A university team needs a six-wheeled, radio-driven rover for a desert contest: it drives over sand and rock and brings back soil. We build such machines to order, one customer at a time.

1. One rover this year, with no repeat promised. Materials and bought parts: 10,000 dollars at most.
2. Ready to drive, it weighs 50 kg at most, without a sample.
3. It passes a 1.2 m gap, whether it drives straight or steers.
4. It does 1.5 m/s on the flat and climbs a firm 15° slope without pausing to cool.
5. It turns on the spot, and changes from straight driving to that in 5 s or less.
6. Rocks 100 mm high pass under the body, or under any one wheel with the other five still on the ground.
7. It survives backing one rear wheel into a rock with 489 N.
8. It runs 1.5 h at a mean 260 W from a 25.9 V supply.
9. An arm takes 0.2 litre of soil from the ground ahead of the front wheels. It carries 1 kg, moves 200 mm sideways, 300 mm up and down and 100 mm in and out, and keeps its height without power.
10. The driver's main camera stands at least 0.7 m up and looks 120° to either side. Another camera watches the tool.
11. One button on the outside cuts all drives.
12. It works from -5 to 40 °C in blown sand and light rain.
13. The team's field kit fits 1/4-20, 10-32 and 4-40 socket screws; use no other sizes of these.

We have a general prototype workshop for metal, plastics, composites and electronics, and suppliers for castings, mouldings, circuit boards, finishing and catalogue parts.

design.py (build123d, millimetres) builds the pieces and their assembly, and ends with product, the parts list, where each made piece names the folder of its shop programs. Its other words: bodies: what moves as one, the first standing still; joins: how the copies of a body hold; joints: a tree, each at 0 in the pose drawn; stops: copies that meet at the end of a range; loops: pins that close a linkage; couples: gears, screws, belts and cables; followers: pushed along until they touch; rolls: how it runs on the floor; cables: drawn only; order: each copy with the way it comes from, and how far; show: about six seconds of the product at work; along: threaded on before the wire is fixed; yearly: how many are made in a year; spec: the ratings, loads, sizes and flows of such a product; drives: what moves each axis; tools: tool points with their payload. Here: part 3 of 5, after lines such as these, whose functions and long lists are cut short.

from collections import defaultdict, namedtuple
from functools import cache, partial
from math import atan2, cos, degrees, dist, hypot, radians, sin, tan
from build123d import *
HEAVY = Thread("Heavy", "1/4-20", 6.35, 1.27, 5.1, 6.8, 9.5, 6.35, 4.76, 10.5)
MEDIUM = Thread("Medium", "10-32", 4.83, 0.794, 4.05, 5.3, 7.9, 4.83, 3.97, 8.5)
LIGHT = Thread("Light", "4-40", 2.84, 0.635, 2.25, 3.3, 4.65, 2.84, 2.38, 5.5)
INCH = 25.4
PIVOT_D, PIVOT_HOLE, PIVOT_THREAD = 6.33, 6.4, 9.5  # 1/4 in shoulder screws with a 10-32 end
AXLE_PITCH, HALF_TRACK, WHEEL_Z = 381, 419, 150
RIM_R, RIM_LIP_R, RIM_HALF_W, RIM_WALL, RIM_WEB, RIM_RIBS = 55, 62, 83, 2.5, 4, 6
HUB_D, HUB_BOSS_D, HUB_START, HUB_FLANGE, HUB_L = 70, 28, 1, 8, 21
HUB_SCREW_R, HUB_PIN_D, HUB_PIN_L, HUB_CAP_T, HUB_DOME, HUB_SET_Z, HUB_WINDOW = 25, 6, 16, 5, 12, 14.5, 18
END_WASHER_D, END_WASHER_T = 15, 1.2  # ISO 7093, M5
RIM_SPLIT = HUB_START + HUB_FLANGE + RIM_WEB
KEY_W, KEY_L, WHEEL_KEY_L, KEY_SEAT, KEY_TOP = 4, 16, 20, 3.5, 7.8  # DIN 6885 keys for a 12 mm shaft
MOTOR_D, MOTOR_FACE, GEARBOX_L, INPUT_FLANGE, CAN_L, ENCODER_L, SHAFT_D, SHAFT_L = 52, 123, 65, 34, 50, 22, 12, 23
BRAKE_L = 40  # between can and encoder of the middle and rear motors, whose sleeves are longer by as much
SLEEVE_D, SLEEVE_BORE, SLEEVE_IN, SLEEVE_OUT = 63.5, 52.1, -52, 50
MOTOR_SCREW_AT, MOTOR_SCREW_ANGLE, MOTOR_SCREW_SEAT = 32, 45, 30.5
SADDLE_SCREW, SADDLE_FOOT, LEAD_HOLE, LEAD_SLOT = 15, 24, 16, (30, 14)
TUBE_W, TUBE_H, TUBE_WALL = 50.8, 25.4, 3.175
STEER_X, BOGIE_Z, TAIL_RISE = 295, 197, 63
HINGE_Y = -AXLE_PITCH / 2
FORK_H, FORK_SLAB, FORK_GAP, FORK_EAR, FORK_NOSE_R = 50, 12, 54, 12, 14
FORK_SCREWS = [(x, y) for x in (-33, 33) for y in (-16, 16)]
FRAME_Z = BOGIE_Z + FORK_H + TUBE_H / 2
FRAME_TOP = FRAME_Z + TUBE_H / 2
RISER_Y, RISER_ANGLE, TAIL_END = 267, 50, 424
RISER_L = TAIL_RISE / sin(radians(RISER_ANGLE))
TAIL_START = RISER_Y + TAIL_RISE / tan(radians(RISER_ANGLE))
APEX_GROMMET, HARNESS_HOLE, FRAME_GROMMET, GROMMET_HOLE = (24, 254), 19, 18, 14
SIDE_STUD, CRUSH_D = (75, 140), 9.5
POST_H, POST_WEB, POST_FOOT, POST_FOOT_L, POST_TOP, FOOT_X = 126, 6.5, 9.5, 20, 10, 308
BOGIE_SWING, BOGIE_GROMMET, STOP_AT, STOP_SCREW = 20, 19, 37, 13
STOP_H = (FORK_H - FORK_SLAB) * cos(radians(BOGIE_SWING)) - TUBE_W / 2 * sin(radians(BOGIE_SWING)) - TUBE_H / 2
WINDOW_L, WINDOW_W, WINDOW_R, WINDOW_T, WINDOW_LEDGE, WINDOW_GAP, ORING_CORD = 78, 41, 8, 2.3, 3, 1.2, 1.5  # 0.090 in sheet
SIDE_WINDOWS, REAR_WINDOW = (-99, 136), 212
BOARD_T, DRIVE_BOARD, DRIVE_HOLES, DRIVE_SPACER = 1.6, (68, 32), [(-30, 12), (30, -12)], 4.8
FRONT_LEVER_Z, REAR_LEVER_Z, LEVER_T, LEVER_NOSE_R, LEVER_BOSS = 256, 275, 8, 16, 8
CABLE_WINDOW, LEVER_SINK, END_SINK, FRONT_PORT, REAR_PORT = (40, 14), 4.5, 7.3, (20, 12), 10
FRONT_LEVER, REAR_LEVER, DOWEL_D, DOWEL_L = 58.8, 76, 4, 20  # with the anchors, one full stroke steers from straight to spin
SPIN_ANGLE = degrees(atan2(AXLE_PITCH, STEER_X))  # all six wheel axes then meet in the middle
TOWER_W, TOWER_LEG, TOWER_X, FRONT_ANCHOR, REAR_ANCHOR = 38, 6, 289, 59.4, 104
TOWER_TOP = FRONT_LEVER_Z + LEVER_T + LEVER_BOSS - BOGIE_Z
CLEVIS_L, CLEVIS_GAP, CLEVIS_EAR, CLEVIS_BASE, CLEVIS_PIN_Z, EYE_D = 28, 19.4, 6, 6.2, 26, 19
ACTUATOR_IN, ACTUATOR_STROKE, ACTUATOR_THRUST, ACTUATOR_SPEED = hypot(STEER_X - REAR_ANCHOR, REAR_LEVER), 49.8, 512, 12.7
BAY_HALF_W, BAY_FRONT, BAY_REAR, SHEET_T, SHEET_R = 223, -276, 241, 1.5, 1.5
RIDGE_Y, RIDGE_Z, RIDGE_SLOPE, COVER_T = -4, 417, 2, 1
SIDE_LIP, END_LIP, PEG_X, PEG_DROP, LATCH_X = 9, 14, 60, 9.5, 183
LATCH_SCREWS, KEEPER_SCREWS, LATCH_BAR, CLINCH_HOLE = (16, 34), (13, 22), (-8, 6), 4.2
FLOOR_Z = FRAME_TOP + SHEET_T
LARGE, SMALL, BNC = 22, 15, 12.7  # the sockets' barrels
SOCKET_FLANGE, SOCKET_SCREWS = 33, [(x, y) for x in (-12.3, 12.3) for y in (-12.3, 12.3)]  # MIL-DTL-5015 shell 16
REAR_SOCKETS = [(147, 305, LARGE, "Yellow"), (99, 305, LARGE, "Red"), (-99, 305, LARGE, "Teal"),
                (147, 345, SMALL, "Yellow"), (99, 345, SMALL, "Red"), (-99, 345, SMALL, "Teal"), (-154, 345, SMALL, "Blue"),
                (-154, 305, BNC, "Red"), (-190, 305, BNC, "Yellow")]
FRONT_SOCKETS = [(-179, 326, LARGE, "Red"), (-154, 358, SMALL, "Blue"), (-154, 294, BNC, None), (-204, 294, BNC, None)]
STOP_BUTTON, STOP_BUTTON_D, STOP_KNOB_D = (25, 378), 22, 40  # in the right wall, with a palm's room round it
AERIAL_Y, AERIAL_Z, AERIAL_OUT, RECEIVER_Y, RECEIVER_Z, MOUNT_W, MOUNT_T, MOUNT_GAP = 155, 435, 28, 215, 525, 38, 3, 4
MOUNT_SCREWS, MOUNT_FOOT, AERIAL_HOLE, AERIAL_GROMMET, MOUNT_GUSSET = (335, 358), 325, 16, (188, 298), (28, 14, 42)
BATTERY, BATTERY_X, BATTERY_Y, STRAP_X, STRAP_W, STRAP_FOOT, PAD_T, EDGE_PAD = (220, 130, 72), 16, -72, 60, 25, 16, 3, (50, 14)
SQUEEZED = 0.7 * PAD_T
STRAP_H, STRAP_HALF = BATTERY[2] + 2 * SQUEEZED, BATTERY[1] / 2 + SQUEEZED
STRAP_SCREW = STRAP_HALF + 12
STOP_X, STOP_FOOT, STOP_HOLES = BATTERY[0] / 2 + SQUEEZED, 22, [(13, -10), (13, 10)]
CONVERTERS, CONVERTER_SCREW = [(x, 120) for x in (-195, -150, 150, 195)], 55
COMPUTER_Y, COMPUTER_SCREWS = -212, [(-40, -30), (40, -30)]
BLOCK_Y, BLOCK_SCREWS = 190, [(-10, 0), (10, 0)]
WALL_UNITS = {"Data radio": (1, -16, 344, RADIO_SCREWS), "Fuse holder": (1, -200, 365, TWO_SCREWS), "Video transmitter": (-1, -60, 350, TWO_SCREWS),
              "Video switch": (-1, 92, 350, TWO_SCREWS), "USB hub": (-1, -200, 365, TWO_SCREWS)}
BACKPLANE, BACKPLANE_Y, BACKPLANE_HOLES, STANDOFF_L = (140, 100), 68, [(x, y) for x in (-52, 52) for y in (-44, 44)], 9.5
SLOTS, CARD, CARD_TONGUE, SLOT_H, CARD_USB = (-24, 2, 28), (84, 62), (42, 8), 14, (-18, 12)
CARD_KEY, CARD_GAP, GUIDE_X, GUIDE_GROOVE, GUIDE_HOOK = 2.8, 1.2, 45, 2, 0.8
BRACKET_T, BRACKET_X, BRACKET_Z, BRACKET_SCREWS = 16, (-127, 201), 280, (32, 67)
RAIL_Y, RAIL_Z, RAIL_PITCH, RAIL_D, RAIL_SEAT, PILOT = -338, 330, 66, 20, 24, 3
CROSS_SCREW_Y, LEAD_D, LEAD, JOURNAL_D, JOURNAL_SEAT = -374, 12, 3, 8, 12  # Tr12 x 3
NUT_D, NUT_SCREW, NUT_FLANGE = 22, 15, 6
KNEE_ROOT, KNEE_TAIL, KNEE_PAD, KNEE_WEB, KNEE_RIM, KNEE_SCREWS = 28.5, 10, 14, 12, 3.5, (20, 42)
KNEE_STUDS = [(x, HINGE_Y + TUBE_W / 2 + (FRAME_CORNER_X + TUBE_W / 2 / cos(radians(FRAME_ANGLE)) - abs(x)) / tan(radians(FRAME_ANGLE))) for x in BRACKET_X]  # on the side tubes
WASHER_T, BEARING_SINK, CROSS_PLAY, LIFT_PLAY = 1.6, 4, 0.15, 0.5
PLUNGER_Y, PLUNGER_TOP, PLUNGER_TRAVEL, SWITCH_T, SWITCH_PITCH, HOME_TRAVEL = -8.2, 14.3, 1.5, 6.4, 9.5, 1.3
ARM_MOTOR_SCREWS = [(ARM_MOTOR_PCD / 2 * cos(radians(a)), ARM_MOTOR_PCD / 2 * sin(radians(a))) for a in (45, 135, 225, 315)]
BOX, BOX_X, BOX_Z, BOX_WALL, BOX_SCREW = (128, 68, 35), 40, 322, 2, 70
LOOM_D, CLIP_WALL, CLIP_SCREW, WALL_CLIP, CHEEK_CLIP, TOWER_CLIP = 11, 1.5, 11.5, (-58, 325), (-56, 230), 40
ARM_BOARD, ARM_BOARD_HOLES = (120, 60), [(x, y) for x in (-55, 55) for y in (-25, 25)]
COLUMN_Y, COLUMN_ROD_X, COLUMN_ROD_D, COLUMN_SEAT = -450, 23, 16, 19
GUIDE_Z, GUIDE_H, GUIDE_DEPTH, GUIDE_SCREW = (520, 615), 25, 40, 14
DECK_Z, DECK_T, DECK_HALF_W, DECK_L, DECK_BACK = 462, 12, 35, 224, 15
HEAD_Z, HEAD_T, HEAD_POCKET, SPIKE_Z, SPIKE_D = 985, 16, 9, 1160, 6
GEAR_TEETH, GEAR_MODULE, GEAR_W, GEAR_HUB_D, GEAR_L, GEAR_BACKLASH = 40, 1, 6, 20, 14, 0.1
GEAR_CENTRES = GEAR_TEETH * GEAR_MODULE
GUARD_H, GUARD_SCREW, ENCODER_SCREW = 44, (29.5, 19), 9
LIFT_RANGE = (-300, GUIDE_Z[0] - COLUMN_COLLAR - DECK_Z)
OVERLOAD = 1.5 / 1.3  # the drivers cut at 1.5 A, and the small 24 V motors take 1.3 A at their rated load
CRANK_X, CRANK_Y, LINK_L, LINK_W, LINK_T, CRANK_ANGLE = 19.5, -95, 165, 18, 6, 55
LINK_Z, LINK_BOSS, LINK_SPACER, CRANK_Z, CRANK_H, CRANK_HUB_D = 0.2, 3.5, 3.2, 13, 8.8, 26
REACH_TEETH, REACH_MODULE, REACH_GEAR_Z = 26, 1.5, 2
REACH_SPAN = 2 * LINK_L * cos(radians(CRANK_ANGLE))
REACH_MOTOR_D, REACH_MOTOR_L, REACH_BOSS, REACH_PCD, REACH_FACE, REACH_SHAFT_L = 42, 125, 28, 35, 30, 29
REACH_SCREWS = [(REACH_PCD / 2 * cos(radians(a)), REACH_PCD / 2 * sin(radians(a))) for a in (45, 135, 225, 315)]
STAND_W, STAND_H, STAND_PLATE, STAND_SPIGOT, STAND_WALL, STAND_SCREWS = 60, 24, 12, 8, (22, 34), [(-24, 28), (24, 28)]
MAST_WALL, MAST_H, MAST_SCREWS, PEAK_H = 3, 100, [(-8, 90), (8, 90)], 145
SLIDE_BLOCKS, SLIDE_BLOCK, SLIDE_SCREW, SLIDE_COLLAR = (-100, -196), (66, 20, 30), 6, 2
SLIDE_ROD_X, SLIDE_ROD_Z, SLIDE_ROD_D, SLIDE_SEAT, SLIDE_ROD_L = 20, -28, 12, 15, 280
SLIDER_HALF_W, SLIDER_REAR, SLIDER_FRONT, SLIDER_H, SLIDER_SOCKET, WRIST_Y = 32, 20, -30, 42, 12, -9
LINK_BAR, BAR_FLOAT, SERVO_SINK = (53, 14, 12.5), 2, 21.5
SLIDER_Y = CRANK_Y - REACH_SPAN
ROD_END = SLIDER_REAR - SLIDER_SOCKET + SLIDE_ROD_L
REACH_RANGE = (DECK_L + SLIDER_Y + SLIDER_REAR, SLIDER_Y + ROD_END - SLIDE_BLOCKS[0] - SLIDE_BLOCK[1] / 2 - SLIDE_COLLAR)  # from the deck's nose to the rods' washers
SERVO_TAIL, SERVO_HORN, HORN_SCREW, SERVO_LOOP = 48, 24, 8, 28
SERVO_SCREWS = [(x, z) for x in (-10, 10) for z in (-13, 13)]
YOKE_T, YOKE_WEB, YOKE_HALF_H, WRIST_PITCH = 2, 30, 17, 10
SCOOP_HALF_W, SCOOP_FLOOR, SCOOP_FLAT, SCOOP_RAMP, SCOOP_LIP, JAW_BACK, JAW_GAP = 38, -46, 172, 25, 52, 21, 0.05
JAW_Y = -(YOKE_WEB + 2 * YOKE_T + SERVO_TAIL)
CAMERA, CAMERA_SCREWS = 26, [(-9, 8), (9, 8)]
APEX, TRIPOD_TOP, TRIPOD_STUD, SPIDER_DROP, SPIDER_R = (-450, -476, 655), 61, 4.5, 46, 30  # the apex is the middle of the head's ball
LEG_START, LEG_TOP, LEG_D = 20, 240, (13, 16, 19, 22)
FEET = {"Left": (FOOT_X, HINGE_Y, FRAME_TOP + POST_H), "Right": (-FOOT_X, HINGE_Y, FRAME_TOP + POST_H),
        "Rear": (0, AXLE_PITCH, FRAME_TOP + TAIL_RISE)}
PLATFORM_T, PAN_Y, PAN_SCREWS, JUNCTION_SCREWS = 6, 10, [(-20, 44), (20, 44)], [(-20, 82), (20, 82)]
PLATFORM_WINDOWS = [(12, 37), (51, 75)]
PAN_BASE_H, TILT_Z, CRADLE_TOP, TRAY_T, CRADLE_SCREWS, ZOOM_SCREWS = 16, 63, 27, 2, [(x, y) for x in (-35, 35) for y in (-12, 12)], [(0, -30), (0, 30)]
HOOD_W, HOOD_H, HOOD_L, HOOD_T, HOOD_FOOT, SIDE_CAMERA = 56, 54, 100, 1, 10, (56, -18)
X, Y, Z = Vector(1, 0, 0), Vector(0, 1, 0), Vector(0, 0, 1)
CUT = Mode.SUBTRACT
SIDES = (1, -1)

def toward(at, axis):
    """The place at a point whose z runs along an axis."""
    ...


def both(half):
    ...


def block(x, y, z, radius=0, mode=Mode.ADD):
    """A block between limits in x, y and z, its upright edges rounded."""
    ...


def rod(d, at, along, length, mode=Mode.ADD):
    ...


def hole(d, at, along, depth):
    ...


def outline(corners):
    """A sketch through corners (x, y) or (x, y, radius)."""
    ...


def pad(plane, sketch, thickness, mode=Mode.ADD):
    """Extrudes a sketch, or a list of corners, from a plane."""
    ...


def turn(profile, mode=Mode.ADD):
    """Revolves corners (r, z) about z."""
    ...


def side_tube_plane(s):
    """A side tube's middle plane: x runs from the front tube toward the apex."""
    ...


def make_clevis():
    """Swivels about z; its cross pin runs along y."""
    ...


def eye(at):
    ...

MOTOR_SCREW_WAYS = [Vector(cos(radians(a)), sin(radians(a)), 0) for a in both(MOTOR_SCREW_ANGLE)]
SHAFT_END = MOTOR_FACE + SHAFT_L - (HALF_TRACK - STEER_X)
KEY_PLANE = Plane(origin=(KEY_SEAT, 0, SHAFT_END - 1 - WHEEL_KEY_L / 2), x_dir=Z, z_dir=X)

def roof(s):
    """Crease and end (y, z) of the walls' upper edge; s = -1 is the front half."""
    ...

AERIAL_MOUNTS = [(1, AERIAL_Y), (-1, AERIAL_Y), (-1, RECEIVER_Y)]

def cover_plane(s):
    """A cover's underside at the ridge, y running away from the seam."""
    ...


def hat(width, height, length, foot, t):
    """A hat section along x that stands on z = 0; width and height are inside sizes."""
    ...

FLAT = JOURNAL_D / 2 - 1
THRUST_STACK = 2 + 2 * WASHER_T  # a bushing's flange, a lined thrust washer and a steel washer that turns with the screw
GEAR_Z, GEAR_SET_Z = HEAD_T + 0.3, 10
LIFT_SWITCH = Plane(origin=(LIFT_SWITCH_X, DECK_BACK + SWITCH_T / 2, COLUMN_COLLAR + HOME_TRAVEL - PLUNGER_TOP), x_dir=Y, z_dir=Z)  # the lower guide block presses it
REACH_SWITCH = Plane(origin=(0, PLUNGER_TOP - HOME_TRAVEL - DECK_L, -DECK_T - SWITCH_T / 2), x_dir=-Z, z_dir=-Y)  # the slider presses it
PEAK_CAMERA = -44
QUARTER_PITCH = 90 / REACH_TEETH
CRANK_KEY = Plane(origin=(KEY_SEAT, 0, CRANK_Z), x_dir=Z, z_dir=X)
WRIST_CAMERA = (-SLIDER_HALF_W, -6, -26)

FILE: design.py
def make_small_camera():
    """Stands on z = 0 and looks along -y."""
    with BuildPart() as camera:
        block(both(CAMERA / 2), both(CAMERA / 2), (0, CAMERA), 2)
        rod(15, (0, -CAMERA / 2, CAMERA / 2), -Y, 12)
        hole(11, (0, -CAMERA / 2 - 12, CAMERA / 2), Y, 2)
        for x, y in CAMERA_SCREWS:
            hole(LIGHT.clear, (x, y, 0), Z, CAMERA)
    return camera.part


# ---------------------------------------------------------------- tripod and camera head

def spider_axis():
    """The way from the ball down the tripod's axis. The legs' hinges lie 120 degrees apart, so the feet must too, seen along it."""
    feet = [Vector(at) + Z * CLEVIS_PIN_Z - Vector(APEX) for at in FEET.values()]
    axis = sum(feet, Vector()).normalized()
    for _ in range(200):
        axis = sum((foot / foot.cross(axis).length for foot in feet), Vector()).normalized()
    return axis


SPIDER_AXIS = spider_axis()


def leg_line(foot):
    """A leg's eye, and the way from there to its hinge on the tripod's spider."""
    start = Vector(FEET[foot]) + Z * CLEVIS_PIN_Z
    outward = SPIDER_AXIS.cross(start - Vector(APEX)).cross(SPIDER_AXIS).normalized()
    return start, Vector(APEX) + SPIDER_AXIS * SPIDER_DROP + outward * SPIDER_R - start


def leg_locks(foot):
    """Where the three locks stand, from the eye. All legs have the same top tube, and the other three are drawn out alike."""
    return [(leg_line(foot)[1].length - LEG_START - LEG_TOP) * k / 3 for k in (1, 2, 3)]


def make_tripod_foot():
    return make_clevis()


def make_tripod_leg(foot):
    """z runs from the eye toward the head."""
    # Four tubes that telescope, drawn as one solid at the length that is set
    with BuildPart() as leg:
        length = leg_line(foot)[1].length - LEG_START
        eye((0, 0, 0))
        for d, start in zip(LEG_D, (0, *leg_locks(foot))):
            rod(d, (0, 0, start), Z, length - start)
        hole(PIVOT_HOLE, (0, -EYE_D, 0), Y, 2 * EYE_D)
    return leg.part


def make_leg_lock(k):
    with BuildPart() as lock:
        inner, outer = LEG_D[k] / 2, LEG_D[k + 1] / 2
        turn([(inner, -12), (outer + 3.5, -12, 2), (outer + 3.5, 14, 2), (outer, 14), (outer, 0), (inner, 0)])
        block((outer + 1, outer + 9), both(7), (-9, 11), 2)  # the flip lever
    return lock.part


def make_tripod_head():
    """Spider and ball head; the ball's stem lies over in its notch, so that the top is level."""
    with BuildPart() as head:
        body = [(0, -12), (17, -12, 4), (21, 8), (21, SPIDER_DROP - 14), (SPIDER_R + 4, SPIDER_DROP - 12, 3), (SPIDER_R + 4, SPIDER_DROP + 8, 3), (0, SPIDER_DROP + 8)]
        revolve(toward((0, 0, 0), SPIDER_AXIS) * (Plane.XZ * outline(body)), Axis((0, 0, 0), SPIDER_AXIS))
        turn([(0, 0), (7, 0), (7, TRIPOD_TOP - 22), (25, TRIPOD_TOP - 14), (25, TRIPOD_TOP), (0, TRIPOD_TOP)])
        sockets = [(start + way - Vector(APEX), -way.normalized()) for start, way in map(leg_line, FEET)]
        for at, way in sockets:
            rod(28, at - way * 6, way, 66)
        for at, way in sockets:
            hole(LEG_D[-1], at + way * LEG_START, way, 50)
        knob = SPIDER_AXIS.cross(Z).normalized()
        rod(8, SPIDER_AXIS * 16, -knob, 30)  # the ball's locking knob
        rod(22, SPIDER_AXIS * 16 - knob * 30, -knob, 10)
        rod(HEAVY.d, (0, 0, TRIPOD_TOP), Z, TRIPOD_STUD)  # ISO 1222 tripod screw
    return head.part


def make_camera_platform():
    with BuildPart() as platform:
        block(both(38), (-48, 106), (0, PLATFORM_T), 8)
        for y in PLATFORM_WINDOWS:
            block(both(24), y, (0, PLATFORM_T), 7, CUT)
        hole(HEAVY.d, (0, 0, 0), Z, PLATFORM_T)  # ISO 1222 tripod socket
        for x, y in PAN_SCREWS + JUNCTION_SCREWS:
            hole(LIGHT.clear, (x, y, 0), Z, PLATFORM_T)
    return platform.part


def make_pan_base():
    """The pan axis is z."""
    with BuildPart() as base:
        block(both(28), (-30, 50), (0, PAN_BASE_H), 5)
        hole(10.05, (0, 0, 2), Z, PAN_BASE_H)
        for x, y in PAN_SCREWS:
            hole(LIGHT.d, (x, y - PAN_Y, 0), Z, 7)
    return base.part


def make_pan_turret():
    with BuildPart() as turret:
        rod(10, (0, 0, 2), Z, PAN_BASE_H)
        rod(46, (0, 0, PAN_BASE_H + 0.2), Z, 6)
        pad(Plane.YZ.offset(-20), [(-14, PAN_BASE_H + 6), (14, PAN_BASE_H + 6), (18, TILT_Z + 18, 16), (-18, TILT_Z + 18, 16)], 40)
        block((20, 44), both(10), (PAN_BASE_H + 10, TILT_Z - 17), 2)  # the tilt servo
        hole(8.05, (-20, 0, TILT_Z), X, 40)
    return turret.part


def make_tilt_cradle():
    """The tilt axis is x."""
    with BuildPart() as cradle:
        rod(8, (-24, 0, 0), X, 48)
        for x in (-24.2, 20.2):
            pad(Plane.YZ.offset(x), [(-9, -11, 8), (9, -11, 8), (18, CRADLE_TOP), (-18, CRADLE_TOP)], 4)
        block(both(40), both(18), (CRADLE_TOP - 5, CRADLE_TOP), 3)
        for x, y in CRADLE_SCREWS:
            hole(LIGHT.d, (x, y, CRADLE_TOP), -Z, 5)
    return cradle.part


def make_camera_tray():
    with BuildPart() as tray:
        pad(Plane.XY, [(-72, -36, 5), (72, -36, 5), (72, 0, 8), (38, 42, 8), (-38, 42, 8), (-72, 0, 8)], TRAY_T)
        for x, y in CRADLE_SCREWS + ZOOM_SCREWS:
            hole(LIGHT.clear, (x, y, 0), Z, TRAY_T)
        for s in SIDES:
            for x, y in CAMERA_SCREWS:
                hole(LIGHT.clear, (s * SIDE_CAMERA[0] + x, SIDE_CAMERA[1] + y, 0), Z, TRAY_T)
    return tray.part


def make_zoom_camera():
    with BuildPart() as camera:
        block(both(25), (-38, 42), (0, 50), 3)
        rod(42, (0, -38, 26), -Y, 12)
        hole(35, (0, -50, 26), Y, 4)
        for x, y in ZOOM_SCREWS:
            hole(LIGHT.d, (x, y, 0), Z, 7)
    return camera.part


def make_camera_hood():
    """x runs along the lens."""
    with BuildPart() as hood:
        hat(HOOD_W, HOOD_H, HOOD_L, HOOD_FOOT, HOOD_T)
        for y, x in CRADLE_SCREWS:
            hole(LIGHT.clear, (x, y, 0), Z, HOOD_T)
    return hood.part


# ---------------------------------------------------------------- places, bodies and order of assembly

PLACES, BODIES, SCREWS = defaultdict(list), defaultdict(list), {}
ORDER, JOINS, JOINTS, LOOPS, COUPLES, FOLLOWERS, STOPS, DRIVES, WHEELS = ([] for _ in range(9))
HERE = Location()


def xyz(v):
    return [round(c, 4) for c in v]


def flat_points(points, z=0):
    return [(x, y, z) for x, y in points]


class Seat:
    """A place on a body at which pieces are fitted, and the list of steps that their fitting goes into."""

    def __init__(self, at=HERE, body="frame", steps=ORDER):
        self.at, self.body, self.steps = at, body, steps

    def on(self, at=HERE, body=None):
        return Seat(self.at * at, body or self.body, self.steps)

    def aside(self, at=HERE, body=None):
        """A sub-assembly that is built on the bench."""
        return Seat(self.at * at, body or self.body, [])

    def point(self, p=(0, 0, 0)):
        return xyz((self.at * Pos(*p)).position)

    def way(self, v):
        return xyz(((self.at * Pos(*v)).position - self.at.position).normalized())

    def add(self, name, at=HERE):
        PLACES[name].append(self.at * at)
        BODIES[self.body].append(f"{name}-{len(PLACES[name])}")
        return BODIES[self.body][-1]

    def step(self, copies, way=Z, travel=60):
        self.steps.append({"put": copies, "from": self.way(way), "travel": travel} if self.steps else {"put": copies})

    def put(self, name, at=HERE, way=Z, travel=60, join=None):
        """Fits one copy, which comes from that way; join is (kind, other copies)."""
        copy = self.add(name, at)
        self.step([copy], way, travel)
        JOINS.extend([copy, other, join[0]] for other in (join[1:] if join else ()))
        return copy

    def several(self, name, points, way, travel=30):
        copies = [self.add(name, toward(p, way)) for p in points]
        self.step(copies, way, travel)
        return copies

    def screws(self, size, inches, points, way, sunk=0):
        """Screws whose heads bear at the points and look along way."""
        name = f"{size.name} screw {round(inches * INCH)}"
        SCREWS[name] = size, inches
        return self.several(name, points, way, round(inches * INCH) + 2 + sunk)

    def bolts(self, size, inches, points, way, grip, sunk=0):
        self.screws(size, inches, points, way, sunk)
        self.several(f"{size.name} nut", [Vector(p) - way * grip for p in points], -way, 12 + sunk)

    def pivot(self, inches, at, way=Z):
        return self.several(f"Shoulder screw {round(inches * INCH)}", [at], way, round(inches * INCH) + 12)

    def press(self, name, at, way, host, travel=30):
        return self.put(name, toward(at, way), way, travel, ("press", host))

    def bring(self, group, name, way, travel):
        self.steps.append({"group": name, "steps": group.steps})
        self.steps.append({"put": [f"@{name}"], "from": self.way(way), "travel": travel})

    def joint(self, name, axis, span=None, at=HERE, kind="hinge", **more):
        """Hangs a new body of that name on this one, and returns its seat."""
        seat = self.on(at, name)
        JOINTS.append({"name": name, "type": kind, "on": self.body, "moves": name, "at": seat.point(), "axis": self.way(axis), **({"range": xyz(span)} if span else {}), **more})
        return seat


def drive(joint, by, rated, peak, speed, brake=False):
    DRIVES.append({"joint": joint, "by": by, "rated": rated, "peak": peak, "speed": speed, "brake": brake})


def joint_named(name):
    return next(j for j in JOINTS if j["name"] == name)


def holds(joint, pair):
    """A Tr12 x 3 screw rises at 5 degrees, under its friction angle of 9, and holds its slide without power."""
    joint_named(joint)["holds_by"] = pair


def heading(a, b):
    """Stands at a, with x pointing toward b."""
    return Pos(*a) * Rot(0, 0, degrees(atan2(b[1] - a[1], b[0] - a[0])))


ground = Seat()
SIDE_NAMES = {1: "left", -1: "right"}
HINGES = {"left": Pos(STEER_X, HINGE_Y, BOGIE_Z), "right": Pos(-STEER_X, HINGE_Y, BOGIE_Z), "rear": Pos(0, AXLE_PITCH, BOGIE_Z + TAIL_RISE) * Rot(0, 0, -90)}
RISER = Pos(0, RISER_Y, FRAME_TOP) * Rot(0, 0, 90) * Rot(0, -RISER_ANGLE, 0) * Pos(0, 0, -TUBE_H / 2)


def fit_frame():
    """All seams are TIG welds; the forks' screw holes are drilled after welding."""
    # The frame and the bogies stay as welded and aren't heat-treated back to T6
    front = ground.put("Front tube", Pos(0, HINGE_Y, FRAME_Z))
    left = ground.put("Left frame tube", side_tube_plane(1).location, join=("weld", front))
    right = ground.put("Right frame tube", side_tube_plane(-1).location, join=("weld", front, left))
    tail = ground.aside()
    riser = tail.put("Tail riser", RISER)
    tail.put("Tail tube", Pos(0, TAIL_START, FRAME_Z + TAIL_RISE) * Rot(0, 0, 90), Y, join=("weld", riser))
    ground.bring(tail, "tail", Z, 40)
    JOINS.extend([riser, tube, "weld"] for tube in (left, right))
    for s, tube in zip(SIDES, (left, right)):
        ground.press("Frame grommet", (s * APEX_GROMMET[0], APEX_GROMMET[1], FRAME_TOP), Z, tube)
    ground.on(RISER).press("Frame grommet", (0.55 * RISER_L, 0, TUBE_H / 2), Z, riser)
    forks = {}
    for name, at in HINGES.items():
        bench = ground.aside(at)
        forks[name] = bench.put("Hinge fork")
        for s in SIDES:
            bench.press("Hinge bushing", X * (s * FORK_GAP / 2), -X * s, forks[name], 14)
        ground.bring(bench, f"{name} fork", -Z, 40)
        ground.on(at).several("Crush sleeve", [(x, y, FORK_H + TUBE_WALL) for x, y in FORK_SCREWS], Z)
        top = ground.on(at * Pos(0, 0, FORK_H + TUBE_H) * Rot(0, 0, 180 if name == "right" else 0))
        top.screws(HEAVY, 1.5, flat_points(FORK_SCREWS if name == "rear" else FORK_SCREWS[:2]), Z)
        if name != "rear":
            top.put("Tripod post")
            top.screws(HEAVY, 1.75, flat_points(FORK_SCREWS[2:], POST_FOOT), Z)
        ground.on(at).press("Fork grommet", Z * (FORK_H - FORK_SLAB), -Z, forks[name], 22)
    return forks


def fit_tube(seat, tube, windows):
    """Grommets, stops and drive controllers of a bogie tube that lies along x."""
    top, floor, stops = TUBE_H / 2, TUBE_WALL - TUBE_H / 2, []
    for s in SIDES:
        seat.press("Bogie grommet", (s * BOGIE_GROMMET, 0, top), Z, tube)
        stops.append(seat.put("Bogie stop", Pos(s * STOP_AT, 0, top)))
        seat.screws(LIGHT, 1 / 2, [(s * STOP_AT, y, top + STOP_H - 5) for y in both(STOP_SCREW)], Z)
    for x in windows:
        seat.several("Board spacer", [(x + u, v, floor) for u, v in DRIVE_HOLES], Z)
        seat.put("Drive controller", Pos(x, 0, floor + DRIVE_SPACER) * Rot(0, 0, 0 if x > 0 else 180))
        seat.screws(LIGHT, 3 / 8, [(x + u, v, floor + DRIVE_SPACER + BOARD_T) for u, v in DRIVE_HOLES], Z)
        window = seat.put("Window", Pos(x, 0, top - WINDOW_T))
        seat.put("Window O-ring", Pos(x, 0, top - WINDOW_T + ORING_CORD / 2), travel=10, join=("press", window, tube))  # squeezed by a fifth, it holds the window by friction
    return stops


def axle_seat(seat, s):
    return seat.on(Plane(origin=(0, 0, 0), x_dir=Z, z_dir=X * s).location)


def fit_motor(seat, s, name, sleeve, braked=True):
    """Motor and cap of one wheel; the seat lies on the wheel's axis under the bogie. Returns the wheel's seat."""
    axle = axle_seat(seat, s)
    wheel = axle.joint(f"{name} wheel", Z * s, at=Pos(0, 0, HALF_TRACK - STEER_X))
    kind, brake = ("Braked", BRAKE_L) if braked else ("Drive", 0)
    motor = [axle.add(f"{kind} motor"), wheel.add(f"{kind} shaft")]
    axle.step(motor, Z, 110 + brake)
    for way in MOTOR_SCREW_WAYS:
        axle.screws(MEDIUM, 3 / 8, [Z * MOTOR_SCREW_AT + way * MOTOR_SCREW_SEAT], way)
    axle.put("Red cap", Pos(0, 0, SLEEVE_IN - brake), -Z, 25, ("press", sleeve))
    drive(wheel.body, motor, 4.5, 29.4, 816, braked)
    return wheel


def fit_swivel(seat, s, name, front):
    steer = seat.joint(f"{name} steering", Z * (-s if front else s), (0, SPIN_ANGLE))
    level = (FRONT_LEVER_Z if front else REAR_LEVER_Z) - WHEEL_Z
    steer.put("Front swivel" if front else "Rear swivel", way=-Z, travel=100)
    lever = steer.put("Front lever" if front else "Rear lever", Pos(0, 0, level) * Rot(0, 0, 90 + 90 * s if front else -90))
    steer.press("Lever dowel", (0, 0, level + LEVER_T - DOWEL_L), Z, lever)
    sleeve = axle_seat(steer, s).put("Motor sleeve" if front else "Long motor sleeve", way=-X)
    # Tightened to 4 kN, these screws and the acetal give 0.34 mm between them, and stay tight when the acetal shrinks 0.24 in the cold
    steer.screws(MEDIUM, 3.25 if front else 4, [(x, 0, level + LEVER_T - LEVER_SINK) for x in both(SADDLE_SCREW)], Z)
    return steer, fit_motor(steer, s, name, sleeve, not front)


def fit_actuator(bogie, steer, anchor, pin):
    """anchor and pin are the feet of its two clevises."""
    # The clevises have no stops, and the rod's range has 0.3 of room past its end switches: the stroke alone limits the steering
    at, length, name = heading(anchor, pin), dist(anchor, pin), steer.replace("steering", "actuator")
    case = ground.on(body=bogie).joint(name, Z, (-15, 15), at)
    out = length - ACTUATOR_IN
    push = case.joint(f"{name} rod", X, (-out - 0.3, ACTUATOR_STROKE - out + 0.3), Pos(length, 0, 0), "slide")
    for seat, host in ((case, bogie), (push, steer)):
        seat.put("Clevis")
        seat.on(body=host).pivot(1 / 4, Z * (INCH / 4))
    raised = Pos(0, 0, CLEVIS_PIN_Z)
    parts = [case.add("Actuator case", raised), case.add("Actuator collar", raised), push.add("Actuator rod", raised)]
    case.step(parts, Z, 40)
    for seat in (case, push):
        seat.pivot(1, (0, INCH - CLEVIS_GAP / 2, CLEVIS_PIN_Z), Y)
    LOOPS.append({"between": [push.body, steer], "at": xyz(pin), "axis": [0, 0, 1]})
    centre = Vector(*joint_named(steer)["at"][:2], pin[2])
    lever = (Vector(pin) - centre).rotate(Axis((0, 0, 0), joint_named(steer)["axis"]), SPIN_ANGLE)
    torque = ACTUATOR_THRUST * lever.cross((centre + lever - Vector(anchor)).normalized()).length / 1000  # in the spin position, where it is least
    drive(steer, [parts[0], parts[2]], round(torque, 1), round(OVERLOAD * torque, 1), round(SPIN_ANGLE * ACTUATOR_SPEED / ACTUATOR_STROKE))


def hang(bench, name, tube, stops, fork):
    hinge = ground.on(HINGES[name], bench.body)
    ground.on(HINGES[name]).joint(bench.body, X, both(BOGIE_SWING))
    ground.bring(bench, bench.body, -Z, 150)
    outward = 1 if name == "left" else -1
    hinge.put("Hinge axle", Rot(0, 90 * outward, 0), X * outward, 85)
    end = hinge.on(Plane(origin=X * (outward * (FORK_GAP / 2 + FORK_EAR)), x_dir=Z, z_dir=X * outward).location)
    end.put("Ring terminal", travel=10)
    end.screws(LIGHT, 1 / 4, [(0, 0, 0.8)], Z)
    hinge.put("Quick-release pin", toward((0, 0, -TUBE_H / 2), -Z), -Z, 40, ("snap", tube))
    STOPS.extend({"joint": bench.body, "at": s * BOGIE_SWING, "between": [stop, fork]} for s, stop in zip(SIDES, stops))

def fit_side_bogie(s, fork):
    name = SIDE_NAMES[s]
    bench = ground.aside(body=f"{name} bogie")
    along = bench.on(HINGES[name] * Rot(0, 0, 90))
    front, middle = (bench.on(Pos(s * STEER_X, y, WHEEL_Z)) for y in (-AXLE_PITCH, 0))
    tube = along.put("Side bogie tube")
    front.put("Front housing", way=-Y, join=("weld", tube))
    middle.put("Bogie end", way=Y, join=("weld", tube))
    bench.put("Anchor tower", Pos(s * TOWER_X, HINGE_Y, BOGIE_Z), join=("weld", tube))
    stops = fit_tube(along, tube, SIDE_WINDOWS)
    steer, wheel = fit_swivel(front, s, f"{name} front", True)
    sleeve = axle_seat(middle, s).put("Long motor sleeve", way=-X)
    middle.screws(MEDIUM, 1, [(x, 0, BOGIE_Z + TUBE_H / 2 - WHEEL_Z - END_SINK) for x in both(SADDLE_SCREW)], Z)
    wheels = [wheel, fit_motor(middle, s, f"{name} middle", sleeve)]
    hang(bench, name, tube, stops, fork)
    level = BOGIE_Z + TOWER_TOP
    fit_actuator(bench.body, steer.body, (s * TOWER_X, HINGE_Y + FRONT_ANCHOR, level), (s * (STEER_X - FRONT_LEVER), -AXLE_PITCH, level))
    return wheels


def fit_rear_bogie(fork):
    bench = ground.aside(body="rear bogie")
    along = bench.on(Pos(0, AXLE_PITCH, BOGIE_Z + TAIL_RISE))
    tube = along.put("Rear bogie tube")
    corners = {s: bench.on(Pos(s * STEER_X, AXLE_PITCH, WHEEL_Z)) for s in SIDES}
    for s in SIDES:
        corners[s].put("Rear housing", Rot(0, 0, 90 * s), X * s, join=("weld", tube))
        along.put("Anchor pad", Pos(s * REAR_ANCHOR, 0, TUBE_H / 2), join=("weld", tube))
    stops = fit_tube(along, tube, both(REAR_WINDOW))
    fitted = {s: fit_swivel(corners[s], s, f"{SIDE_NAMES[s]} rear", False) for s in SIDES}
    hang(bench, "rear", tube, stops, fork)
    level = REAR_LEVER_Z + LEVER_T
    for s in SIDES:
        fit_actuator(bench.body, fitted[s][0].body, (s * REAR_ANCHOR, AXLE_PITCH, level), (s * STEER_X, AXLE_PITCH - REAR_LEVER, level))
    return [wheel for _, wheel in fitted.values()]


def fit_wheel(wheel):
    seat = Seat(wheel.at, wheel.body)
    seat.put("Wheel key", KEY_PLANE.location, X, 10)
    bench = seat.aside(Pos(0, 0, HUB_START))
    hub = bench.put("Wheel hub")
    for x in both(HUB_SCREW_R):
        bench.press("Drive pin", (0, x, 0), Z, hub)
    seat.bring(bench, f"{wheel.body} hub", Z, 30)
    seat.several("Set screw", [(KEY_SEAT + KEY_W, 0, HUB_START + HUB_SET_Z)], X, 12)
    seat.several("End washer", [(0, 0, SHAFT_END)], Z, 10)
    seat.screws(MEDIUM, 1 / 2, [(0, 0, SHAFT_END + END_WASHER_T)], Z)
    rim = seat.put("Inner rim half", travel=120)
    tyre = seat.put("Tyre", travel=190, join=("press", rim))
    seat.put("Outer rim half", travel=90, join=("press", tyre))
    face = RIM_SPLIT + RIM_WEB
    seat.put("Hub cap", Pos(0, 0, face), travel=80)
    seat.screws(MEDIUM, 3 / 4, [(x, 0, face + HUB_CAP_T) for x in both(HUB_SCREW_R)], Z)
    WHEELS.append([wheel.body, tyre])


def end_wall(s, x, z):
    """A seat on the outside of the bay's rear (s = 1) or front wall: z points out, y up."""
    return ground.on(Plane(origin=(x, BAY_REAR if s > 0 else BAY_FRONT, z), x_dir=-X * s, z_dir=Y * s).location)


def side_wall(s, y, z):
    return ground.on(Plane(origin=(s * BAY_HALF_W, y, z), x_dir=Y * s, z_dir=X * s).location)


SOCKET_NAMES = {LARGE: "Power", SMALL: "Signal", BNC: "Video"}


def fit_bay():
    bay = ground.put("Bay", Pos(0, 0, FRAME_TOP))
    for x, name in zip(BRACKET_X, ("Long knee", "Knee")):
        ground.put(name, Pos(x, BAY_FRONT + SHEET_T, FLOOR_Z))
        ground.screws(MEDIUM, 3 / 8, [(x, BAY_FRONT + SHEET_T + y, FRAME_TOP) for y in KNEE_SCREWS], -Z)
    for studs, inches, grip in ((KNEE_STUDS, 1, KNEE_TAIL), ([(x, SIDE_STUD[1]) for x in both(SIDE_STUD[0])], 1 / 2, 0)):
        ground.screws(HEAVY, inches, flat_points(studs, FRAME_TOP - TUBE_WALL), -Z, TUBE_H)
        ground.several("Wing nut", flat_points(studs, FLOOR_Z + grip), Z)
    for s, sockets in ((1, REAR_SOCKETS), (-1, FRONT_SOCKETS)):
        for x, z, d, colour in sockets:
            wall, kind = end_wall(s, x, z), SOCKET_NAMES[d]
            wall.put(f"{kind} socket", travel=18)
            if d == LARGE:
                wall.bolts(LIGHT, 5 / 16, flat_points(SOCKET_SCREWS, 2), Z, 2 + SHEET_T, 30)
            else:
                wall.several(f"{kind} socket nut", [-Z * SHEET_T], -Z, 14)
            plug = wall.put(f"{kind} plug", travel=12)
            if colour:
                wall.put(f"{colour} {kind.lower()} boot", travel=16, join=("press", plug))  # it is shrunk on with heat
        end_wall(s, 0, roof(s)[1][1] - PEG_DROP).bolts(MEDIUM, 3 / 8, [(x, 0, 0) for x in both(PEG_X)], Z, SHEET_T)
        side_wall(s, *AERIAL_GROMMET).press("Wall grommet", (0, 0, 0), Z, bay)
    wall = side_wall(-1, *STOP_BUTTON)
    wall.put("Emergency stop switch", way=-Z, travel=36)
    wall.several("Stop switch nut", [(0, 0, 0)], Z, 35)
    wall.put("Emergency stop knob", travel=12)
    for (s, y), top, names in zip(AERIAL_MOUNTS, (AERIAL_Z, AERIAL_Z, RECEIVER_Z), (["Whip base", "Whip"], ["Rod aerial"], ["Satellite receiver"])):
        wall = side_wall(s, y, 0)
        wall.several("Mount spacer", [(0, z, 0) for z in MOUNT_SCREWS], Z)
        wall.put("Aerial mount" if top == AERIAL_Z else "Receiver mount", Pos(0, 0, MOUNT_GAP))
        wall.bolts(MEDIUM, 5 / 8, [(0, z, MOUNT_GAP + MOUNT_T) for z in MOUNT_SCREWS], Z, MOUNT_GAP + MOUNT_T + SHEET_T)
        shelf = ground.on(Pos(s * (BAY_HALF_W + MOUNT_GAP + AERIAL_OUT), y, top))
        shelf.step([shelf.add(name, Pos(0, 0, 165 * k)) for k, name in enumerate(names)], Z, 20)
        shelf.several("Aerial nut", [-Z * MOUNT_T], -Z, 12)
    wall = end_wall(-1, BOX_X, BOX_Z)
    wall.several("Board spacer", flat_points(ARM_BOARD_HOLES), Z)
    wall.put("Arm controller", Pos(0, 0, DRIVE_SPACER), travel=20)
    wall.bolts(LIGHT, 1 / 2, flat_points(ARM_BOARD_HOLES, DRIVE_SPACER + BOARD_T), Z, DRIVE_SPACER + BOARD_T + SHEET_T)
    bench = wall.aside()
    box = bench.put("Controller box")
    bench.put("Cable entry", way=-Z, travel=35, join=("press", box))
    wall.bring(bench, "controller box", Z, 40)
    wall.bolts(LIGHT, 3 / 8, [(x, 0, 3) for x in both(BOX_SCREW)], Z, 3 + SHEET_T)
    wall = end_wall(-1, *WALL_CLIP)
    wall.put("Cable clip", travel=20)
    wall.bolts(LIGHT, 5 / 16, [(0, 0, 2)], Z, 2 + SHEET_T)


def fit_cards(rack):
    """The backplane on its standoffs; each card stands between two guides that latch it."""
    rack.several("Standoff", flat_points(BACKPLANE_HOLES), Z)
    rack.screws(LIGHT, 3 / 16, flat_points(BACKPLANE_HOLES, -SHEET_T), -Z)
    top = Pos(0, 0, STANDOFF_L + BOARD_T)
    bench = rack.aside(top)
    backplane = bench.put("Backplane", Pos(0, 0, -BOARD_T))
    slots = [bench.put("Card slot", Pos(0, y, 0), join=("solder", backplane)) for y in SLOTS]
    guides = [[bench.put("Card guide", Pos(s * GUIDE_X, y, 0) * Rot(0, 0, 90 - 90 * s)) for s in SIDES] for y in SLOTS]
    bench.screws(LIGHT, 5 / 16, [(x, y, -BOARD_T) for x in both(GUIDE_X) for y in SLOTS], -Z)
    rack.bring(bench, "backplane", Z, 20)
    rack.on(top).screws(LIGHT, 3 / 16, flat_points(BACKPLANE_HOLES), Z)
    for y, name, slot, pair in zip(SLOTS, ("Controller card", "Steering card", "Steering card"), slots, guides):
        card = rack.on(top).put(name, Pos(0, y + BOARD_T / 2, SLOT_H + CARD_GAP) * Rot(90, 0, 0), travel=80, join=("snap", *pair))
        JOINS.append([card, slot, "press"])  # the contact springs grip it, and it pulls out by hand


def fit_electronics():
    floor = ground.on(Pos(0, 0, FLOOR_Z))
    for x, y in CONVERTERS:
        floor.put("Converter", Pos(x, y, 0), travel=150)
        floor.screws(LIGHT, 1 / 4, [(x, y + v, -SHEET_T) for v in both(CONVERTER_SCREW)], -Z)
    floor.put("Computer", Pos(0, COMPUTER_Y, 0), travel=150)
    floor.screws(LIGHT, 1 / 4, [(x, COMPUTER_Y + y, -SHEET_T) for x, y in COMPUTER_SCREWS], -Z)
    floor.put("Distribution block", Pos(0, BLOCK_Y, 0), travel=150)
    floor.screws(LIGHT, 1 / 4, [(x, BLOCK_Y + y, -SHEET_T) for x, y in BLOCK_SCREWS], -Z)
    for name, (s, y, z, screws) in WALL_UNITS.items():
        wall = side_wall(s, y, z)
        wall.put(name, Pos(0, 0, -SHEET_T) * Rot(180, 0, 0), Y, 130)
        wall.screws(LIGHT, 1 / 4, flat_points(screws), Z)
    fit_cards(floor.on(Pos(0, BACKPLANE_Y, 0)))
    floor = floor.on(Pos(BATTERY_X, 0, 0))
    for s in SIDES:
        end = floor.on(Pos(s * STOP_X, BATTERY_Y, 0) * Rot(0, 0, 90 - 90 * s))
        stop = end.put("Battery stop", travel=150)
        end.bolts(MEDIUM, 3 / 8, [(x, y, -SHEET_T) for x, y in STOP_HOLES], -Z, 2 * SHEET_T)
        end.put("Edge pad", Plane(origin=(0, 0, 11), x_dir=Y, z_dir=-X).location, -X, 10, ("glue", stop))
    floor.put("Battery mat", Pos(0, BATTERY_Y, 0), travel=150, join=("glue", "Bay-1"))
    floor.put("Battery", Pos(0, BATTERY_Y, SQUEEZED), travel=150)
    for x in both(STRAP_X):
        bench = floor.aside(Pos(x, BATTERY_Y, 0))
        strap = bench.put("Battery strap")
        bench.put("Strap pad", Pos(0, 0, STRAP_H - PAD_T), -Z, 80, ("glue", strap))
        for s in SIDES:
            bench.put("Edge pad", Plane(origin=(0, s * STRAP_HALF, STRAP_H / 2), x_dir=Z, z_dir=-Y * s).location, -Y * s, 10, ("glue", strap))
        floor.bring(bench, strap, Z, 150)
        floor.bolts(MEDIUM, 3 / 8, [(x, BATTERY_Y + y, -SHEET_T) for y in both(STRAP_SCREW)], -Z, 2 * SHEET_T)


def fit_covers():
    """Each cover slides over its two screw heads; the latches then draw the two together."""
    for s, name in ((1, "Rear cover"), (-1, "Front cover")):
        bench = ground.aside(cover_plane(s).location)
        cover = bench.put(name)
        for x in both(LATCH_X):
            if s > 0:
                bench.put("Latch keeper", Pos(x, 0, COVER_T))
                bench.screws(LIGHT, 3 / 16, [(x, y, 0) for y in KEEPER_SCREWS], -Z)
            else:
                for y in LATCH_SCREWS:
                    bench.press("Clinch nut", (x, y, 0), -Z, cover)
        if s > 0:
            bench.put("Seam seal", way=-Y, travel=10, join=("glue", cover))
        ORDER.extend([{"group": name, "steps": bench.steps}, {"put": [f"@{name}"], "path": [[0, 6 * s, 0], [0, 0, 30]]}])
    for x in both(LATCH_X):
        seat = ground.on(cover_plane(-1).location * Pos(x, 0, COVER_T))
        ORDER.append({"put": [seat.add("Latch")], "path": [[0, 1, 0], [0, 0, 15]]})
        seat.screws(LIGHT, 1 / 4, [(0, y, 3) for y in LATCH_SCREWS], Z, 5)


def fit_camera(seat, sheet=0):
    """Its screws go into a tapped block, or through a sheet of that thickness into nuts."""
    heads = [(x, y, CAMERA) for x, y in CAMERA_SCREWS]
    seat.put("Small camera", travel=30)
    if sheet:
        seat.bolts(LIGHT, 1.25, heads, Z, CAMERA + sheet)
    else:
        seat.screws(LIGHT, 1.25, heads, Z)


def fit_servo(seat, turned, way):
    parts = [seat.add("Servo case"), turned.add("Servo horns")]
    seat.step(parts, way, 40)
    drive(turned.body, parts, 2, 6, 300)


def horn_screws(seat):
    for s in SIDES:
        seat.screws(LIGHT, 3 / 16, [(s * (SERVO_HORN + YOKE_T), 0, z) for z in both(HORN_SCREW)], X * s)


def weld_sides(seat, name, side):
    strip = seat.put(name)
    return [seat.put(side, Plane.YZ.offset(s * (SCOOP_HALF_W - YOKE_T / 2) - YOKE_T / 2).location, X * s, 20, ("weld", strip)) for s in SIDES]


def fit_switch(seat, name, presser, s=1):
    """An end switch whose screws come from the side s of its x; presser is the copy that pushes its plunger."""
    plunger = seat.joint(name, -Z, (0, PLUNGER_TRAVEL), kind="slide")
    parts = [seat.add("End switch"), plunger.add("Switch plunger")]
    seat.step(parts, X * s)
    seat.screws(LIGHT, 1 / 2, [(s * SWITCH_T / 2, y, 0) for y in both(SWITCH_PITCH / 2)], X * s)
    FOLLOWERS.append({"joint": name, "between": [parts[1], presser], "toward": -1})


def fit_clip(seat, inches):
    seat.put("Cable clip", travel=20)
    seat.screws(LIGHT, inches, [(0, 0, 2)], Z)


def fit_thrust_washers(fixed, turning, at, way, comes, travel, play):
    """The lined washer lies on a face at that point, and the steel one beyond it turns with the screw. Both are slid on from the way they come."""
    pair = [fixed.add("Thrust washer", toward(at, way)), turning.add("Steel washer", toward(Vector(at) + way * (WASHER_T + play), way))]
    for washer in pair[::round(way.dot(comes))]:
        fixed.step([washer], comes, travel)


def fit_tool(slider):
    """Wrist servo, scoop and jaw under the slider."""
    axis = Pos(0, WRIST_Y, -SLIDER_H - SERVO_TAIL)
    wrist = slider.joint("wrist", X, (-30, 70), axis * Rot(WRIST_PITCH, 0, 0))
    fit_servo(slider.on(axis * Rot(90, 0, 0)), wrist, -Y)
    slider.screws(LIGHT, 1, [(x, WRIST_Y + y, -SERVO_SINK) for x, y in SERVO_SCREWS], Z, SERVO_SINK)
    bench = wrist.aside()
    rims = weld_sides(bench, "Scoop", "Scoop side")
    jaw = bench.joint("jaw", -X, (0, 70), Pos(0, JAW_Y, 0))
    fit_servo(bench.on(Pos(0, JAW_Y, 0)), jaw, Z)
    bench.put("Yoke", way=Y)
    bench.screws(LIGHT, 3 / 8, [(x, -YOKE_WEB, z) for x, z in SERVO_SCREWS], Y)
    lid = jaw.aside()
    cheeks = weld_sides(lid, "Scoop jaw", "Jaw cheek")
    STOPS.append({"joint": "jaw", "at": 0, "between": [cheeks[0], rims[0]]})
    lid.put("Yoke", way=Y)
    lid.bolts(LIGHT, 5 / 16, [(x, -YOKE_WEB, z) for x, z in SERVO_SCREWS], Y, 2 * YOKE_T)
    bench.bring(lid, "jaw", Z, 50)
    horn_screws(jaw)
    wrist.bring(bench, "scoop", -Y, 50)
    horn_screws(wrist)
    return wrist


def fit_arm_motor(seat, turned, name, grip, inches):
    """The seat lies on the motor's face; its screws come through that grip."""
    parts = [seat.add(name), turned.add(f"{name} shaft")]
    seat.step(parts, -Z, 40)
    seat.screws(LIGHT, inches, [(x, y, grip) for x, y in ARM_MOTOR_SCREWS], Z)
    return parts


def fit_crank(seat):
    """Key, crank and gear on a shaft that hangs down; x points to the elbow."""
    seat.put("Key", CRANK_KEY.location, X, 8)
    seat.put("Reach crank", Pos(0, 0, CRANK_Z), -Z, 30)
    seat.several("Set screw", [(0, 0.01 - SHAFT_D / 2, CRANK_Z + CRANK_H / 2)], -Y, 9)
    return seat.put("Reach gear", Pos(0, 0, REACH_GEAR_Z) * Rot(0, 0, QUARTER_PITCH), -Z, 30)


def fit_reach_drive(boom, cranks):
    """The stand with the motor, both cranks, the tower and the boom camera."""
    stand = boom.aside(Pos(0, CRANK_Y, 0))
    plate = stand.put("Motor stand")
    stand.press("Journal bushing", (-CRANK_X, 0, STAND_H), -Z, plate)
    driven, idle = Seat(cranks[1].at, cranks[1].body, stand.steps), cranks[-1].aside()
    motor = [stand.add("Reach motor", Pos(CRANK_X, 0, REACH_FACE) * Rot(180, 0, 0)), driven.add("Reach motor shaft")]
    stand.step(motor, Z, 50)
    stand.screws(LIGHT, 3 / 8, [(CRANK_X + x, y, STAND_H) for x, y in REACH_SCREWS], -Z)
    gears = [fit_crank(driven)]
    idle.put("Idle shaft")
    gears.append(fit_crank(idle))
    stand.bring(idle, "idle crank", -Z, 45)
    COUPLES.append({"follows": idle.body, "drive": driven.body, "ratio": -1, "between": gears[::-1]})
    tower = stand.on(Pos(CRANK_X, 0, STAND_H + STAND_PLATE))
    tower.put("Motor tower", travel=130)
    for s in SIDES:
        tower.screws(LIGHT, 5 / 16, [(0, s * STAND_W / 2, STAND_SPIGOT / 2)], Y * s)
    peak = tower.aside()
    peak.put("Camera peak")
    fit_camera(peak.on(Pos(0, PEAK_CAMERA, PEAK_H) * Rot(0, 180, 0)), YOKE_T)
    tower.bring(peak, "peak", Z, 70)
    tower.screws(LIGHT, 1 / 4, [(x, STAND_W / 2 + YOKE_T, z) for x, z in MAST_SCREWS], Y)
    fit_clip(tower.on(Plane(origin=(STAND_W / 2 - 10, STAND_W / 2, TOWER_CLIP), x_dir=Z, z_dir=Y).location), 1 / 4)
    boom.bring(stand, "reach drive", Z, 30)
    boom.screws(MEDIUM, 1, [(x, CRANK_Y + y, -DECK_T) for x, y in STAND_SCREWS], -Z)
    return motor


def fit_boom(column, guide):
    """The deck with its slide, diamond and tool. It is screwed to the column before the slide's rods cover those screws."""
    boom = column.aside(Pos(0, 0, DECK_Z))
    deck = boom.put("Boom deck")
    for at in ((0, 0, 0), (-CRANK_X, CRANK_Y, 0)):
        boom.press("Journal bushing", at, Z, deck)
    bushings = []
    for y, s in zip(SLIDE_BLOCKS, SIDES):
        slide = boom.put("Slide block", Pos(0, y, -DECK_T) * Rot(0, 0, 90 + 90 * s), -Z)
        boom.screws(MEDIUM, 5 / 8, [(x, y, -5.5) for x in both(SLIDE_SCREW)], Z)
        bushings += [boom.press("Slide bushing", (x, y + s * SLIDE_BLOCK[1] / 2, SLIDE_ROD_Z), Y * s, slide, 26) for x in both(SLIDE_ROD_X)]
    boom.put("Gear washer", Pos(CRANK_X, CRANK_Y, 0))
    slider = column.on(Pos(0, 0, DECK_Z)).joint("reach", -Y, REACH_RANGE, Pos(0, SLIDER_Y, 0), "slide")
    bench = slider.aside()
    nose = bench.put("Slider")
    fit_switch(boom.on(REACH_SWITCH.location), "reach home switch", nose)
    fit_switch(boom.on(LIFT_SWITCH.location), "lift home switch", guide)
    bench.several("Slide rod", [(x, SLIDER_REAR - SLIDER_SOCKET, SLIDE_ROD_Z) for x in both(SLIDE_ROD_X)], Y)
    bench.screws(MEDIUM, 1, [(x, SLIDER_FRONT + 24, SLIDE_ROD_Z) for x in both(SLIDE_ROD_X)], -Y)
    fit_camera(bench.on(Pos(*WRIST_CAMERA) * Rot(0, -90, 0)))
    wrist = fit_tool(bench)
    bar = bench.joint("link bar", X, both(BAR_FLOAT), kind="slide")
    bar.put("Link bar", travel=20)
    bench.pivot(1 / 2, Z * (INCH / 2 - LINK_BAR[2]))

    cranks, links = {}, {}
    for s, side in SIDE_NAMES.items():
        rear, front = (s * CRANK_X, CRANK_Y, 0), (s * CRANK_X, CRANK_Y - REACH_SPAN, 0)
        elbow = (s * (CRANK_X + LINK_L * sin(radians(CRANK_ANGLE))), CRANK_Y - REACH_SPAN / 2, 0)
        cranks[s] = boom.joint(f"{side} crank", Z, (-25, 25), heading(rear, elbow))
        links[s] = boom.on(body=cranks[s].body).joint(f"{side} front link", Z, (-50, 50), heading(elbow, front))
        LOOPS.append({"between": [links[s].body, bar.body], "at": boom.point(front), "axis": [0, 0, 1]})
    motor, boss = fit_reach_drive(boom, cranks), LINK_Z + LINK_T + LINK_BOSS
    for link in links.values():
        link.put("Link spacer", Pos(0, 0, boss), -Z, 20)
        link.put("Front link", Pos(0, 0, LINK_Z), -Z, 20)
        link.pivot(3 / 8, (0, 0, boss + 3 * INCH / 8))
    column.bring(boom, "boom", -Z, 20)
    column.screws(HEAVY, 3 / 4, [(x, 0, DECK_Z - DECK_T) for x in both(COLUMN_ROD_X)], -Z)
    column.bring(bench, "slider", -Y, 230)
    for x in both(CRANK_X):
        slider.on(body=bar.body).pivot(1 / 4, (x, 0, INCH / 4))
    washers = slider.several("End washer", [(x, ROD_END, SLIDE_ROD_Z) for x in both(SLIDE_ROD_X)], Y, 10)
    slider.screws(MEDIUM, 1 / 2, [(x, ROD_END + END_WASHER_T, SLIDE_ROD_Z) for x in both(SLIDE_ROD_X)], Y)
    STOPS.extend({"joint": "reach", "at": round(at, 4), "between": pair} for at, pair in zip(REACH_RANGE, ([nose, deck], [washers[0], bushings[0]])))
    drive("reach", motor, 48, 70, 130)  # with the diamond at its widest, where it pushes least; its driver cuts at 1.9 A
    return wrist, deck


def fit_column(carriage):
    """Guide blocks, rods, lift screw and head; the seat lies on the floor under the lift screw."""
    column = carriage.joint("lift", Z, LIFT_RANGE, kind="slide")  # the controller finds the top by its switch, and counts the encoder down from there
    head = column.on(Pos(0, 0, HEAD_Z))
    screw = head.joint("lift screw", Z)
    shaft = head.joint("lift motor", Z, at=Pos(0, GEAR_CENTRES, 0) * Rot(0, 0, 180 / GEAR_TEETH))
    guides, bushings = [], []
    for z, s in zip(GUIDE_Z, (-1, 1)):
        bench = carriage.aside(Pos(0, 0, z + GUIDE_H)) if guides else carriage.on(Pos(0, 0, z + GUIDE_H))
        guides.append(bench.put("Guide block", Pos(0, 0, -GUIDE_H)))
        bushings += [bench.press("Column bushing", (x, 0, (s - 1) * GUIDE_H / 2), Z * s, guides[-1], 40) for x in both(COLUMN_ROD_X)]
        if len(guides) == 1:
            lead = [screw.add("Lift screw"), bench.add("Lift nut", Rot(0, 0, 90))]
            bench.step(lead, Z, 110)
            bench.screws(MEDIUM, 5 / 8, [(0, y, NUT_FLANGE) for y in both(NUT_SCREW)], Z)
            column.several("Column rod", [(x, 0, DECK_Z - PILOT) for x in both(COLUMN_ROD_X)], Z, 100)
        else:
            carriage.bring(bench, "upper guide", Z, 560)
    fit_thrust_washers(head, screw, (0, 0, 2 * WASHER_T - THRUST_STACK), -Z, Z, 200, 0)
    bench = head.aside()
    plate = bench.put("Column head")
    bench.press("Journal bushing", (0, 0, 0), -Z, plate)
    motor = fit_arm_motor(bench.on(Pos(0, GEAR_CENTRES, HEAD_POCKET)), Seat(shaft.at * Pos(0, 0, HEAD_POCKET), shaft.body), "Lift motor", HEAD_T - HEAD_POCKET - 3, 3 / 8)
    column.bring(bench, "column head", Z, 280)
    head.screws(HEAVY, 3 / 4, [(x, 0, HEAD_T - 6.5) for x in both(COLUMN_ROD_X)], Z)
    gears = []
    for seat in (shaft, screw):
        gears.append(seat.put("Lift gear", Pos(0, 0, GEAR_Z), travel=170))
        seat.several("Set screw", [(FLAT, 0, GEAR_Z + GEAR_SET_Z)], X, 10)
    guard = head.aside(Pos(0, 0, HEAD_T))
    guard.put("Gear guard")
    guard.put("Lift encoder", Pos(0, 0, GUARD_H))
    guard.screws(LIGHT, 1 / 4, [(x, 0, GUARD_H - 2) for x in both(ENCODER_SCREW)], -Z)
    column.bring(guard, "gear guard", Z, 170)
    head.screws(LIGHT, 3 / 8, [(x, GUARD_SCREW[1], HEAD_T + 3) for x in both(GUARD_SCREW[0])], Z)
    COUPLES.append({"follows": "lift screw", "drive": "lift", "ratio": 360 / LEAD, "between": lead, "unit": True})
    COUPLES.append({"follows": "lift motor", "drive": "lift screw", "ratio": -1, "between": gears})
    holds("lift", lead)
    drive("lift", motor, 185, round(185 * OVERLOAD), 20)
    fit_thrust_washers(head, screw, (0, 0, DECK_Z - HEAD_Z + THRUST_STACK - 2 * WASHER_T), Z, -Z, 25, LIFT_PLAY)
    return column, guides[0], bushings[0]
